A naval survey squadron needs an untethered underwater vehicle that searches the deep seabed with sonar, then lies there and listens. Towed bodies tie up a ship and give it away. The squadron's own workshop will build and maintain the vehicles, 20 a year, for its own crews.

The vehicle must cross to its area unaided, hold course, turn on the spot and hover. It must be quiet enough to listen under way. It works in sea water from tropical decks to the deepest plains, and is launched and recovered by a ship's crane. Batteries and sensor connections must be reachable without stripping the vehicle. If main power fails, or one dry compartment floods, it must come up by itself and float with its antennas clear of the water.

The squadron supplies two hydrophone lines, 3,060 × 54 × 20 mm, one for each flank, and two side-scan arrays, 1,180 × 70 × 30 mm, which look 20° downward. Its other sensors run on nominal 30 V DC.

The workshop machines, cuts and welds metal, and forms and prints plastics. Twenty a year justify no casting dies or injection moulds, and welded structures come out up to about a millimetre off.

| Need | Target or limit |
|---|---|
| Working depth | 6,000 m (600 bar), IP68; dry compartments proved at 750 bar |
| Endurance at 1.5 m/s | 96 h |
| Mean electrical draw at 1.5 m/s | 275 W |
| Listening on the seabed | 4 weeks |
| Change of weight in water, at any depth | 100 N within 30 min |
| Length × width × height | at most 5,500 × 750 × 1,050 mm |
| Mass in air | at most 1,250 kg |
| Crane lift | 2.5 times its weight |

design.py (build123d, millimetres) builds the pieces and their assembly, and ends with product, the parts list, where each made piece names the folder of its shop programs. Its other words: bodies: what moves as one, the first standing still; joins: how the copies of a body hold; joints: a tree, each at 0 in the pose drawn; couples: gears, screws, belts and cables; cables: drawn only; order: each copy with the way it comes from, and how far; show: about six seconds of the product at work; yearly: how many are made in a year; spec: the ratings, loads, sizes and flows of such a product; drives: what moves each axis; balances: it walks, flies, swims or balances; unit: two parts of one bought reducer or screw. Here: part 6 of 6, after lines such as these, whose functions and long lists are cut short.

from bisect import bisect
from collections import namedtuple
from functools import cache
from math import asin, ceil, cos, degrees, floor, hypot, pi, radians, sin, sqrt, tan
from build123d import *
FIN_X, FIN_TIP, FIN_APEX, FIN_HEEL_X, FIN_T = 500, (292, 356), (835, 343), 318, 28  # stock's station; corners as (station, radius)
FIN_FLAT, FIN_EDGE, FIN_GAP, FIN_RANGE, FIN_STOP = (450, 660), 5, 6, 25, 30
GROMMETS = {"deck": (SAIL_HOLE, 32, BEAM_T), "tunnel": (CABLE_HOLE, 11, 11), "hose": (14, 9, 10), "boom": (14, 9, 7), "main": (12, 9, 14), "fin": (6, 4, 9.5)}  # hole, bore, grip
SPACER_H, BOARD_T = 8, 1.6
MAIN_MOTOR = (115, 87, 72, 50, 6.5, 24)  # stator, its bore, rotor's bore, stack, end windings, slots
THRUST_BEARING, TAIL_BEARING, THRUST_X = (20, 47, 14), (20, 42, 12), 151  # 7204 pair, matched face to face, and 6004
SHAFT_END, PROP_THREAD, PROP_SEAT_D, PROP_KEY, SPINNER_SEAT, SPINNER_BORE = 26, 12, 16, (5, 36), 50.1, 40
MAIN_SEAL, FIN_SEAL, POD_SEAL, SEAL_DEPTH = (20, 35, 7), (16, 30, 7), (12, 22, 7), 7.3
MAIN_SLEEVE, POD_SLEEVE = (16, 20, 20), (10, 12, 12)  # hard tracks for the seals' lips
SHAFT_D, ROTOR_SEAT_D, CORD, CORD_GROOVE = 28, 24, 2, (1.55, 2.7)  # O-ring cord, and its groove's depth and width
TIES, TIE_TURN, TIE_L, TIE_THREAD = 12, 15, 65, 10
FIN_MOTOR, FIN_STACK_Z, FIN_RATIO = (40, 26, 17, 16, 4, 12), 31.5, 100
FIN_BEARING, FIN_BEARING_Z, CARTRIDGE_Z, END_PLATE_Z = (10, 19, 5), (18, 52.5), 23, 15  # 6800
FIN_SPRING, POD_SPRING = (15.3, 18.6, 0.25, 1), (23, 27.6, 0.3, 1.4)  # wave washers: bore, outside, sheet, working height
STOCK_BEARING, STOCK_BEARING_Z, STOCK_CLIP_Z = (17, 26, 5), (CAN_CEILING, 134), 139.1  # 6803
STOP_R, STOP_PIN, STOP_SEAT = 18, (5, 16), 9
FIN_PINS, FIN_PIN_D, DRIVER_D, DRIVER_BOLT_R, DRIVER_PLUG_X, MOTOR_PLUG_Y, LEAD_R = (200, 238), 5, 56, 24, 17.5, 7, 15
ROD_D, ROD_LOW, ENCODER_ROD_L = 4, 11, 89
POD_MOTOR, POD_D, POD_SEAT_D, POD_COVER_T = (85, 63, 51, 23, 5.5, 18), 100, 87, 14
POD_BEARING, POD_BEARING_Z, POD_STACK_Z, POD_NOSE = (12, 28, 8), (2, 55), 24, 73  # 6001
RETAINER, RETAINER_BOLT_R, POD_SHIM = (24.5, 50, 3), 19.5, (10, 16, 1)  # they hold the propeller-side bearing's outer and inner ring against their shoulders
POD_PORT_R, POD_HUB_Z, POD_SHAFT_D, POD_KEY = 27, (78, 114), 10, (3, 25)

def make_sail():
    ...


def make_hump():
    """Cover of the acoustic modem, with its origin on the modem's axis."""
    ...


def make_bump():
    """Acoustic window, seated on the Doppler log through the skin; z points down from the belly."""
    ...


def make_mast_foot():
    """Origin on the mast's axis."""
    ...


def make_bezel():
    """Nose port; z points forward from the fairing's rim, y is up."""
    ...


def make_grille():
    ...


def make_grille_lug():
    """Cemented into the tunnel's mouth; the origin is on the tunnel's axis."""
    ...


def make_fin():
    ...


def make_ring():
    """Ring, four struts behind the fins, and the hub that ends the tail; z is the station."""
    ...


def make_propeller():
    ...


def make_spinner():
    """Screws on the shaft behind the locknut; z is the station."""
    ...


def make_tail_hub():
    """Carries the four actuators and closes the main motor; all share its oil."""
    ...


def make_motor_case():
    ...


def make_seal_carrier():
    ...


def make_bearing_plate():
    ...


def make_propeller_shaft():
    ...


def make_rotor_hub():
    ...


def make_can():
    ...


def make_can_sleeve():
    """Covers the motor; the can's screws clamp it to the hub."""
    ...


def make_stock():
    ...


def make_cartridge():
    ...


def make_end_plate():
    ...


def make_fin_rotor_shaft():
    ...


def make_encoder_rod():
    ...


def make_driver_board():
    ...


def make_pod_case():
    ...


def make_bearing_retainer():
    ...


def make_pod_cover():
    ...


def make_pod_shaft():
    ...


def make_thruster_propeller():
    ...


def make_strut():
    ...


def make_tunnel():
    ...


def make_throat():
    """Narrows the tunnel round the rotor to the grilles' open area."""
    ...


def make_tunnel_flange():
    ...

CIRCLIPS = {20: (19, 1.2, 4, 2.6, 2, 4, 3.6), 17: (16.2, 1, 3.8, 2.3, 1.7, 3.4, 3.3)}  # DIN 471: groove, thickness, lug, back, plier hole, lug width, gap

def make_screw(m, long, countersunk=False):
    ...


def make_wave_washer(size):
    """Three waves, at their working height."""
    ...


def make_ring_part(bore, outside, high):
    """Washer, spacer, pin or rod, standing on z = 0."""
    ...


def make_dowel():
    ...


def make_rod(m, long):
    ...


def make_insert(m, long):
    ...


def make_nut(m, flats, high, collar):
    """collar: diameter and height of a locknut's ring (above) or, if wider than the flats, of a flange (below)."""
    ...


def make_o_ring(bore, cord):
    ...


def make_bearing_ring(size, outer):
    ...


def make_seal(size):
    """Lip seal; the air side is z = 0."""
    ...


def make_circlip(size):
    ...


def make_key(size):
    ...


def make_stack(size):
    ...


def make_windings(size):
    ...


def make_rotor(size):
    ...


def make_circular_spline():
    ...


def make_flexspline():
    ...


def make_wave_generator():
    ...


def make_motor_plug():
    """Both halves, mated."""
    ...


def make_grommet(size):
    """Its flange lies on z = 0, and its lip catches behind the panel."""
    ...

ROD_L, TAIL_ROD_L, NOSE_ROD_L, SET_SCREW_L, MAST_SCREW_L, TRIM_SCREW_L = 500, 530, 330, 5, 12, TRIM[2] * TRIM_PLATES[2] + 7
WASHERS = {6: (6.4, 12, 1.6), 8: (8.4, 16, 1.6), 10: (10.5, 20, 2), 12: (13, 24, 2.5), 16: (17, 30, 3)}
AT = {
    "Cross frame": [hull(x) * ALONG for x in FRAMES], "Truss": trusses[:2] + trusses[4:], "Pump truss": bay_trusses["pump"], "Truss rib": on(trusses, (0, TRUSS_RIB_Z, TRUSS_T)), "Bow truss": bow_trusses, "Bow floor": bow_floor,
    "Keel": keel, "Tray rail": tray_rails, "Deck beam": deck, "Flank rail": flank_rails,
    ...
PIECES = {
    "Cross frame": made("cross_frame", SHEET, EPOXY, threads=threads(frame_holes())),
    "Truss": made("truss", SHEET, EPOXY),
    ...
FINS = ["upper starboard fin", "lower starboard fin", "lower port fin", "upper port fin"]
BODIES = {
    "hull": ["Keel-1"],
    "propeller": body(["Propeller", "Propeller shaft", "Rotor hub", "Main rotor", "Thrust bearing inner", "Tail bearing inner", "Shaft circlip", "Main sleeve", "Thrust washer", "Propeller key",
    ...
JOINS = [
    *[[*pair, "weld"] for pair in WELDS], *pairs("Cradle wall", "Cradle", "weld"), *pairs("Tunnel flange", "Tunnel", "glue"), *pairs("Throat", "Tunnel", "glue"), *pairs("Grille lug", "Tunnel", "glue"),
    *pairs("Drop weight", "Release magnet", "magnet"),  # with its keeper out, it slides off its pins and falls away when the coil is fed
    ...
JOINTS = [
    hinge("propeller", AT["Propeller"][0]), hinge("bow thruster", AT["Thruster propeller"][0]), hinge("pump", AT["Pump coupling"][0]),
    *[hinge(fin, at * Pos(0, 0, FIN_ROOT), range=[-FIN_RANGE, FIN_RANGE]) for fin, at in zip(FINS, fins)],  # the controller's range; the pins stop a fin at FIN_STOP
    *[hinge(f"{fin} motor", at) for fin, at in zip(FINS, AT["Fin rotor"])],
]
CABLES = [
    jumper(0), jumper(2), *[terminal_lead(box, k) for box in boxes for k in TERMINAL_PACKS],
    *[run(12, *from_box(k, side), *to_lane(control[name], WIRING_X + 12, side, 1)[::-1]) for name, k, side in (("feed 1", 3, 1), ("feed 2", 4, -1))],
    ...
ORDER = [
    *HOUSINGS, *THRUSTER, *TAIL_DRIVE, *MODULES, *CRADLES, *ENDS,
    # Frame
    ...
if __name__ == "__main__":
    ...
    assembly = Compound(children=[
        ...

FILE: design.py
        *[at * make_screw(6, 40) for at in AT["Sail base screw"]],  # Sail base screw
        *[at * make_sail() for at in AT["Sail"]],  # Sail
        *[at * make_screw(4, 16, True) for at in AT["Sail screw"]],  # Sail screw
        *[at * make_mast_foot() for at in AT["Mast foot"]],  # Mast foot
        *[at * make_hump() for at in AT["Hump"]],  # Hump
        *[at * make_ring_part(*WASHERS[6]) for at in AT["Cover washer"]],  # Cover washer
        *[at * make_screw(6, 25) for at in AT["Cover screw"]],  # Cover screw
        *[at * make_bump() for at in AT["Bump"]],  # Bump
        *[at * make_screw(5, 20) for at in AT["Bump screw"]],  # Bump screw
        *[at * make_bezel() for at in AT["Bezel"]],  # Bezel
        *[at * make_ring_part(*WASHERS[6]) for at in AT["Bezel washer"]],  # Bezel washer
        *[at * make_screw(6, 55) for at in AT["Bezel screw"]],  # Bezel screw
        *[at * make_grille() for at in AT["Grille"]],  # Grille
        *[at * make_screw(4, 25, True) for at in AT["Grille screw"]],  # Grille screw
        *[at * make_grille_lug() for at in AT["Grille lug"]],  # Grille lug
        *[at * make_tail_hub() for at in AT["Tail hub"]],  # Tail hub
        *[at * make_dowel() for at in AT["Hub dowel"]],  # Hub dowel
        *[at * make_motor_plug() for at in AT["Motor plug"]],  # Motor plug
        *[at * make_motor_case() for at in AT["Motor case"]],  # Motor case
        *[at * make_screw(5, 20) for at in AT["Case screw"]],  # Case screw
        *[at * make_o_ring(114, CORD) for at in AT["Case O-ring"]],  # Case O-ring
        *[at * make_stack(MAIN_MOTOR) for at in AT["Main stator"]],  # Main stator
        *[at * make_windings(MAIN_MOTOR) for at in AT["Main windings"]],  # Main windings
        *[at * make_rotor(MAIN_MOTOR) for at in AT["Main rotor"]],  # Main rotor
        *[at * make_grommet(GROMMETS["main"]) for at in AT["Motor grommet"]],  # Motor grommet
        *[at * make_rotor_hub() for at in AT["Rotor hub"]],  # Rotor hub
        *[at * make_propeller_shaft() for at in AT["Propeller shaft"]],  # Propeller shaft
        *[at * make_bearing_plate() for at in AT["Bearing plate"]],  # Bearing plate
        *[at * make_bearing_ring(THRUST_BEARING, False) for at in AT["Thrust bearing inner"]],  # Thrust bearing inner
        *[at * make_bearing_ring(THRUST_BEARING, True) for at in AT["Thrust bearing outer"]],  # Thrust bearing outer
        *[at * make_bearing_ring(TAIL_BEARING, False) for at in AT["Tail bearing inner"]],  # Tail bearing inner
        *[at * make_bearing_ring(TAIL_BEARING, True) for at in AT["Tail bearing outer"]],  # Tail bearing outer
        *[at * make_circlip(CIRCLIPS[20]) for at in AT["Shaft circlip"]],  # Shaft circlip
        *[at * make_seal_carrier() for at in AT["Seal carrier"]],  # Seal carrier
        *[at * make_o_ring(44, CORD) for at in AT["Carrier O-ring"]],  # Carrier O-ring
        *[at * make_seal(MAIN_SEAL) for at in AT["Main seal"]],  # Main seal
        *[at * make_ring_part(*MAIN_SLEEVE) for at in AT["Main sleeve"]],  # Main sleeve
        *[at * make_screw(4, 20, True) for at in AT["Carrier screw"]],  # Carrier screw
        *[at * make_ring() for at in AT["Ring"]],  # Ring
        *[at * make_insert(5, 10) for at in AT["Ring insert"]],  # Ring insert
        *[at * make_screw(4, 30, True) for at in AT["Ring screw"]],  # Ring screw
        *[at * make_ring_part(*WASHERS[16]) for at in AT["Thrust washer"]],  # Thrust washer
        *[at * make_key(PROP_KEY) for at in AT["Propeller key"]],  # Propeller key
        *[at * make_propeller() for at in AT["Propeller"]],  # Propeller
        *[at * make_ring_part(*WASHERS[12]) for at in AT["Propeller washer"]],  # Propeller washer
        *[at * make_nut(12, 18, 10.8, (16, 14.4)) for at in AT["Propeller nut"]],  # Propeller nut
        *[at * make_spinner() for at in AT["Spinner"]],  # Spinner
        *[at * make_can() for at in AT["Actuator can"]],  # Actuator can
        *[at * make_can_sleeve() for at in AT["Can sleeve"]],  # Can sleeve
        *[at * make_screw(5, 80) for at in AT["Can screw"]],  # Can screw
        *[at * make_o_ring(65, CORD) for at in AT["Can O-ring"]],  # Can O-ring
        *[at * make_bearing_ring(STOCK_BEARING, False) for at in AT["Stock bearing inner"]],  # Stock bearing inner
        *[at * make_bearing_ring(STOCK_BEARING, True) for at in AT["Stock bearing outer"]],  # Stock bearing outer
        *[at * make_ring_part(0, *STOP_PIN) for at in AT["Stop pin"]],  # Stop pin
        *[at * make_stock() for at in AT["Stock"]],  # Stock
        *[at * make_circlip(CIRCLIPS[17]) for at in AT["Stock circlip"]],  # Stock circlip
        *[at * make_seal(FIN_SEAL) for at in AT["Stock seal"]],  # Stock seal
        *[at * make_circular_spline() for at in AT["Circular spline"]],  # Circular spline
        *[at * make_flexspline() for at in AT["Flexspline"]],  # Flexspline
        *[at * make_wave_generator() for at in AT["Wave generator"]],  # Wave generator
        *[at * make_screw(3, 10) for at in AT["Cup screw"]],  # Cup screw
        *[at * make_rod(3, SET_SCREW_L) for at in AT["Generator screw"]],  # Generator screw
        *[at * make_cartridge() for at in AT["Motor cartridge"]],  # Motor cartridge
        *[at * make_end_plate() for at in AT["End plate"]],  # End plate
        *[at * make_grommet(GROMMETS["fin"]) for at in AT["Lead grommet"]],  # Lead grommet
        *[at * make_screw(3, TIE_L) for at in AT["Tie screw"]],  # Tie screw
        *[at * make_stack(FIN_MOTOR) for at in AT["Fin stator"]],  # Fin stator
        *[at * make_windings(FIN_MOTOR) for at in AT["Fin windings"]],  # Fin windings
        *[at * make_rotor(FIN_MOTOR) for at in AT["Fin rotor"]],  # Fin rotor
        *[at * make_fin_rotor_shaft() for at in AT["Fin rotor shaft"]],  # Fin rotor shaft
        *[at * make_bearing_ring(FIN_BEARING, False) for at in AT["Fin motor bearing inner"]],  # Fin motor bearing inner
        *[at * make_bearing_ring(FIN_BEARING, True) for at in AT["Fin motor bearing outer"]],  # Fin motor bearing outer
        *[at * make_wave_washer(FIN_SPRING) for at in AT["Fin wave washer"]],  # Fin wave washer
        *[at * make_encoder_rod() for at in AT["Encoder rod"]],  # Encoder rod
        *[at * make_ring_part(0, ROD_D, 2) for at in AT["Encoder magnet"]],  # Encoder magnet
        *[at * make_driver_board() for at in AT["Driver board"]],  # Driver board
        *[at * make_ring_part(3.2, 6, SPACER_H) for at in AT["Driver spacer"]],  # Driver spacer
        *[at * make_screw(3, 16) for at in AT["Driver screw"]],  # Driver screw
        *[at * make_fin() for at in AT["Fin"]],  # Fin
        *[at * make_ring_part(3, FIN_PIN_D, FIN_T) for at in AT["Fin pin"]],  # Fin pin
        *[at * make_tunnel() for at in AT["Tunnel"]],  # Tunnel
        *[at * make_throat() for at in AT["Throat"]],  # Throat
        *[at * make_grommet(GROMMETS["tunnel"]) for at in AT["Tunnel grommet"]],  # Tunnel grommet
        *[at * make_grommet(GROMMETS["hose"]) for at in AT["Hose grommet"]],  # Hose grommet
        *[at * make_tunnel_flange() for at in AT["Tunnel flange"]],  # Tunnel flange
        *[at * make_screw(5, 16) for at in AT["Tunnel screw"]],  # Tunnel screw
        *[at * make_strut() for at in AT["Strut"]],  # Strut
        *[at * make_screw(6, 25, True) for at in AT["Strut screw"]],  # Strut screw
        *[at * make_pod_case() for at in AT["Pod case"]],  # Pod case
        *[at * make_pod_cover() for at in AT["Pod cover"]],  # Pod cover
        *[at * make_screw(3, 20) for at in AT["Pod screw"]],  # Pod screw
        *[at * make_o_ring(84, CORD) for at in AT["Pod O-ring"]],  # Pod O-ring
        *[at * make_seal(POD_SEAL) for at in AT["Pod seal"]],  # Pod seal
        *[at * make_stack(POD_MOTOR) for at in AT["Pod stator"]],  # Pod stator
        *[at * make_windings(POD_MOTOR) for at in AT["Pod windings"]],  # Pod windings
        *[at * make_rotor(POD_MOTOR) for at in AT["Pod rotor"]],  # Pod rotor
        *[at * make_pod_shaft() for at in AT["Pod shaft"]],  # Pod shaft
        *[at * make_bearing_ring(POD_BEARING, False) for at in AT["Pod bearing inner"]],  # Pod bearing inner
        *[at * make_bearing_ring(POD_BEARING, True) for at in AT["Pod bearing outer"]],  # Pod bearing outer
        *[at * make_bearing_retainer() for at in AT["Bearing retainer"]],  # Bearing retainer
        *[at * make_screw(3, 10, True) for at in AT["Retainer screw"]],  # Retainer screw
        *[at * make_ring_part(*POD_SHIM) for at in AT["Pod shim"]],  # Pod shim
        *[at * make_wave_washer(POD_SPRING) for at in AT["Pod wave washer"]],  # Pod wave washer
        *[at * make_ring_part(*POD_SLEEVE) for at in AT["Pod sleeve"]],  # Pod sleeve
        *[at * make_ring_part(*WASHERS[10]) for at in AT["Thruster collar"]],  # Thruster collar
        *[at * make_key(POD_KEY) for at in AT["Thruster key"]],  # Thruster key
        *[at * make_thruster_propeller() for at in AT["Thruster propeller"]],  # Thruster propeller
        *[at * make_ring_part(*WASHERS[8]) for at in AT["Thruster washer"]],  # Thruster washer
        *[at * make_nut(8, 13, 6.8, (11.5, 9.2)) for at in AT["Thruster nut"]],  # Thruster nut
    ])


def steer(pitch, yaw):
    """All four fins move for both."""
    return dict(zip(FINS, (pitch + yaw, pitch - yaw, -pitch - yaw, yaw - pitch)))


def drive(joint, fixed, moving, rated, peak, speed):
    return {"joint": joint, "by": [fixed, moving], "rated": rated, "peak": peak, "speed": speed}


product = {
    "name": "Deep-diving autonomous underwater vehicle",
    "yearly": 20,
    "balances": True,
    "pieces": PIECES,
    "bodies": BODIES,
    "joins": JOINS,
    "joints": JOINTS,
    "couples": [{"follows": f"{fin} motor", "drive": fin, "ratio": -FIN_RATIO, "between": [f"Wave generator-{k + 1}", f"Flexspline-{k + 1}"], "unit": True} for k, fin in enumerate(FINS)],
    "drives": [  # each peak is what its driver's current limit gives
        drive("propeller", "Main stator-1", "Main rotor-1", 8.2, 11, 800 * 6), drive("bow thruster", "Pod stator-1", "Pod rotor-1", 2.4, 3, 1500 * 6),
        drive("pump", "Pump motor-1", "Pump motor shaft-1", 2.2, 3, 3000 * 6), *[drive(fin, f"Fin stator-{k + 1}", f"Fin rotor-{k + 1}", 13, 28, 30) for k, fin in enumerate(FINS)],
    ],
    "cables": CABLES,
    "order": ORDER,  # the frame is painted once welded, cables are laid before the foam, and the drives are filled under vacuum before the skin
    "show": [
        {"move": {"bow thruster": 1800, "propeller": -360}, "seconds": 1, "steady": True},
        {"move": {"propeller": -1440, **steer(FIN_RANGE, 0)}, "seconds": 1, "steady": True},
        {"move": {"propeller": -2880, **steer(0, FIN_RANGE)}, "seconds": 1.8, "steady": True},
        {"move": {"propeller": -4320, **steer(0, -FIN_RANGE)}, "seconds": 1.8, "steady": True},
        {"move": {"propeller": -4680, "pump": 3600, "bow thruster": 720, **steer(0, 0)}, "seconds": 1, "steady": True},
    ],
    "spec": {
        "grams": 980000,
        "size": [5000, None, None], "volts": 30, "run_hours": 96,
        "watts": 275,  # the mean at 1.5 m/s; all drives together may draw 1,800
        "ip": 68,  # the hull is flooded; its housings, packs and drives are tight at 600 bar
    },
}
